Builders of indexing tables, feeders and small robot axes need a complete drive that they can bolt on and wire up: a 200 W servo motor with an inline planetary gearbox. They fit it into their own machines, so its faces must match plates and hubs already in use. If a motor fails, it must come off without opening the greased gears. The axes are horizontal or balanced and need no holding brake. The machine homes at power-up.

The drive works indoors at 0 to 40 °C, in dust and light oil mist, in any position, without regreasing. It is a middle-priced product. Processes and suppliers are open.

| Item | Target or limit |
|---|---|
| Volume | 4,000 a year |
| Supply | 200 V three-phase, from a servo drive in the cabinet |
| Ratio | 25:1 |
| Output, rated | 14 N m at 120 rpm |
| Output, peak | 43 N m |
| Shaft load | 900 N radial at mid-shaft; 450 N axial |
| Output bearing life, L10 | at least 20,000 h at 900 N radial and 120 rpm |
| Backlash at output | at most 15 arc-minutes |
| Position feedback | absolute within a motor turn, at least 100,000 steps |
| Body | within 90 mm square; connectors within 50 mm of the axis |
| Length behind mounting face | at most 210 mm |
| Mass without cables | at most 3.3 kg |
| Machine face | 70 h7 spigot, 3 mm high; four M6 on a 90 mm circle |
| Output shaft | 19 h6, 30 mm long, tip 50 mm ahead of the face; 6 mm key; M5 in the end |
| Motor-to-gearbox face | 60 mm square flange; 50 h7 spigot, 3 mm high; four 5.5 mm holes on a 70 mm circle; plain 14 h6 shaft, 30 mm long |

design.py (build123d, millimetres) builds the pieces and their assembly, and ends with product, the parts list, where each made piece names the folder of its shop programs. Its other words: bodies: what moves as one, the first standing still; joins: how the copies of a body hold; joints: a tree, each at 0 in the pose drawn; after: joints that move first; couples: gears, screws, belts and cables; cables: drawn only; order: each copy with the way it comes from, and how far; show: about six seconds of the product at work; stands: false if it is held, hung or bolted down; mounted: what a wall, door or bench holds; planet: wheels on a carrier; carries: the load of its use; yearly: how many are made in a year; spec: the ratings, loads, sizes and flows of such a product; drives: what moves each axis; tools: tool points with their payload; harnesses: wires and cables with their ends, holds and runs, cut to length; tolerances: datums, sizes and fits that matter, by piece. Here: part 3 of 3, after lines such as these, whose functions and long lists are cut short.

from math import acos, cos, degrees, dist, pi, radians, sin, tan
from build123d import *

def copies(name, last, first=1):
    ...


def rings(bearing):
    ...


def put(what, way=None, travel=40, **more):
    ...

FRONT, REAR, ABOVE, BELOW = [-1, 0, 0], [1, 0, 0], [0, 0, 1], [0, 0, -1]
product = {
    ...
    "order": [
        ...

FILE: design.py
        {"group": "rotor", "steps": [
            put("Rotor shaft-1"), put("Rotor core-1", REAR, 60), put("Rotor magnet-1", REAR, 60), put(rings("Tail"), REAR), put("@drive end", FRONT, 50)]},
        {"group": "bracket", "steps": [put("Rear bracket-1"), put("Wave washer-1", FRONT)]},
        {"group": "base", "steps": [put("Encoder base-1"), put(copies("Detector dowel", 2), REAR)]},
        {"group": "detector", "steps": [put("Detector board-1"), put(["Opto sensor-1", "Board link-1"], REAR)]},
        {"group": "disc", "steps": [put("Disc hub-1"), put("Code disc-1", REAR)]},
        {"group": "main board", "steps": [put("Main board-1"), put(["Emitter-1", "Link socket-1"], FRONT)]},
        {"group": "cover", "steps": [put("Encoder cover-1"), put("Encoder socket-1", ABOVE), put(copies("Encoder socket screw", 2), ABOVE)]},
        {"group": "motor", "steps": [
            put("Motor frame-1"), put("@stator", FRONT), put("Power socket-1", ABOVE), put(copies("Power socket screw", 2), ABOVE),
            put("Earth lock washer-1", REAR), put("Earth lock washer-2", REAR), put("Earth screw-1", REAR), put("@bracket", REAR),
            # The rotor is led in on both ends, by its drive end and by a guide rod through the bracket's bore, so the magnet stays off the teeth
            put("@rotor", FRONT, 70), put(copies("Tie bolt", 4), REAR, 70),
            put("@base", REAR), put(copies("Base screw", 2), REAR), put("@detector", REAR), put(copies("Detector screw", 2), REAR),
            put("@disc", REAR), put("Hub screw-1", REAR), put("Dust ring-1", REAR), put("@main board", REAR), put(copies("Board screw", 3), REAR),
            put("Cover gasket-1", REAR), put("@cover", REAR), put(copies("Cover screw", 4), REAR), put("Rating label-1", [0, -1, 0])]},
        put("Front housing-1"), put(rings("Nose"), REAR, 60), put("Nose circlip-1", REAR, 50),
        put("@output carrier", REAR, 100), put("Shaft circlip-1", FRONT, 50), put("Lip seal-1", FRONT, 50), put("Key-1", FRONT),
        put("Ring gear-1", REAR, 50), put("@first stage", REAR, 50),
        put("@rear case", REAR, 40), put(copies("Lock washer", 4), REAR, 50), put(copies("Case screw", 4), REAR, 80),
        put("@motor", REAR), put(copies("Flange screw", 4), REAR, 100), put("Access plug-1", ABOVE),
        put(["Power plug-1", "Encoder plug-1"], ABOVE), put([*copies("Power plug screw", 2), *copies("Encoder plug screw", 2)], ABOVE),
        put(["Upper cable tie-1", "Lower cable tie-1", "Front cable tie-1", "Back cable tie-1"], in_place="tied"),
    ],
    "show": [{"move": {"output": 90}, "seconds": 1}, {"move": {"output": 180}, "seconds": 1}, {"move": {"output": 540}, "seconds": 2, "steady": True}, {"move": {"output": 0}, "seconds": 2}],
    "carries": [{"on": ["Output shaft-1"], "newtons": 900}, {"on": ["Output shaft-1"], "newtons": 450, "way": REAR}],
    "stands": False,
    "mounted": ["Front housing-1"],
    "spec": {"grams": 2900, "volts": 200, "watts": 200, "mates": [["Front housing-1", "PCD 90"], ["Output shaft-1", "M5"]], "loads": [{"joint": "output", "newton_metres": 43}]},
}
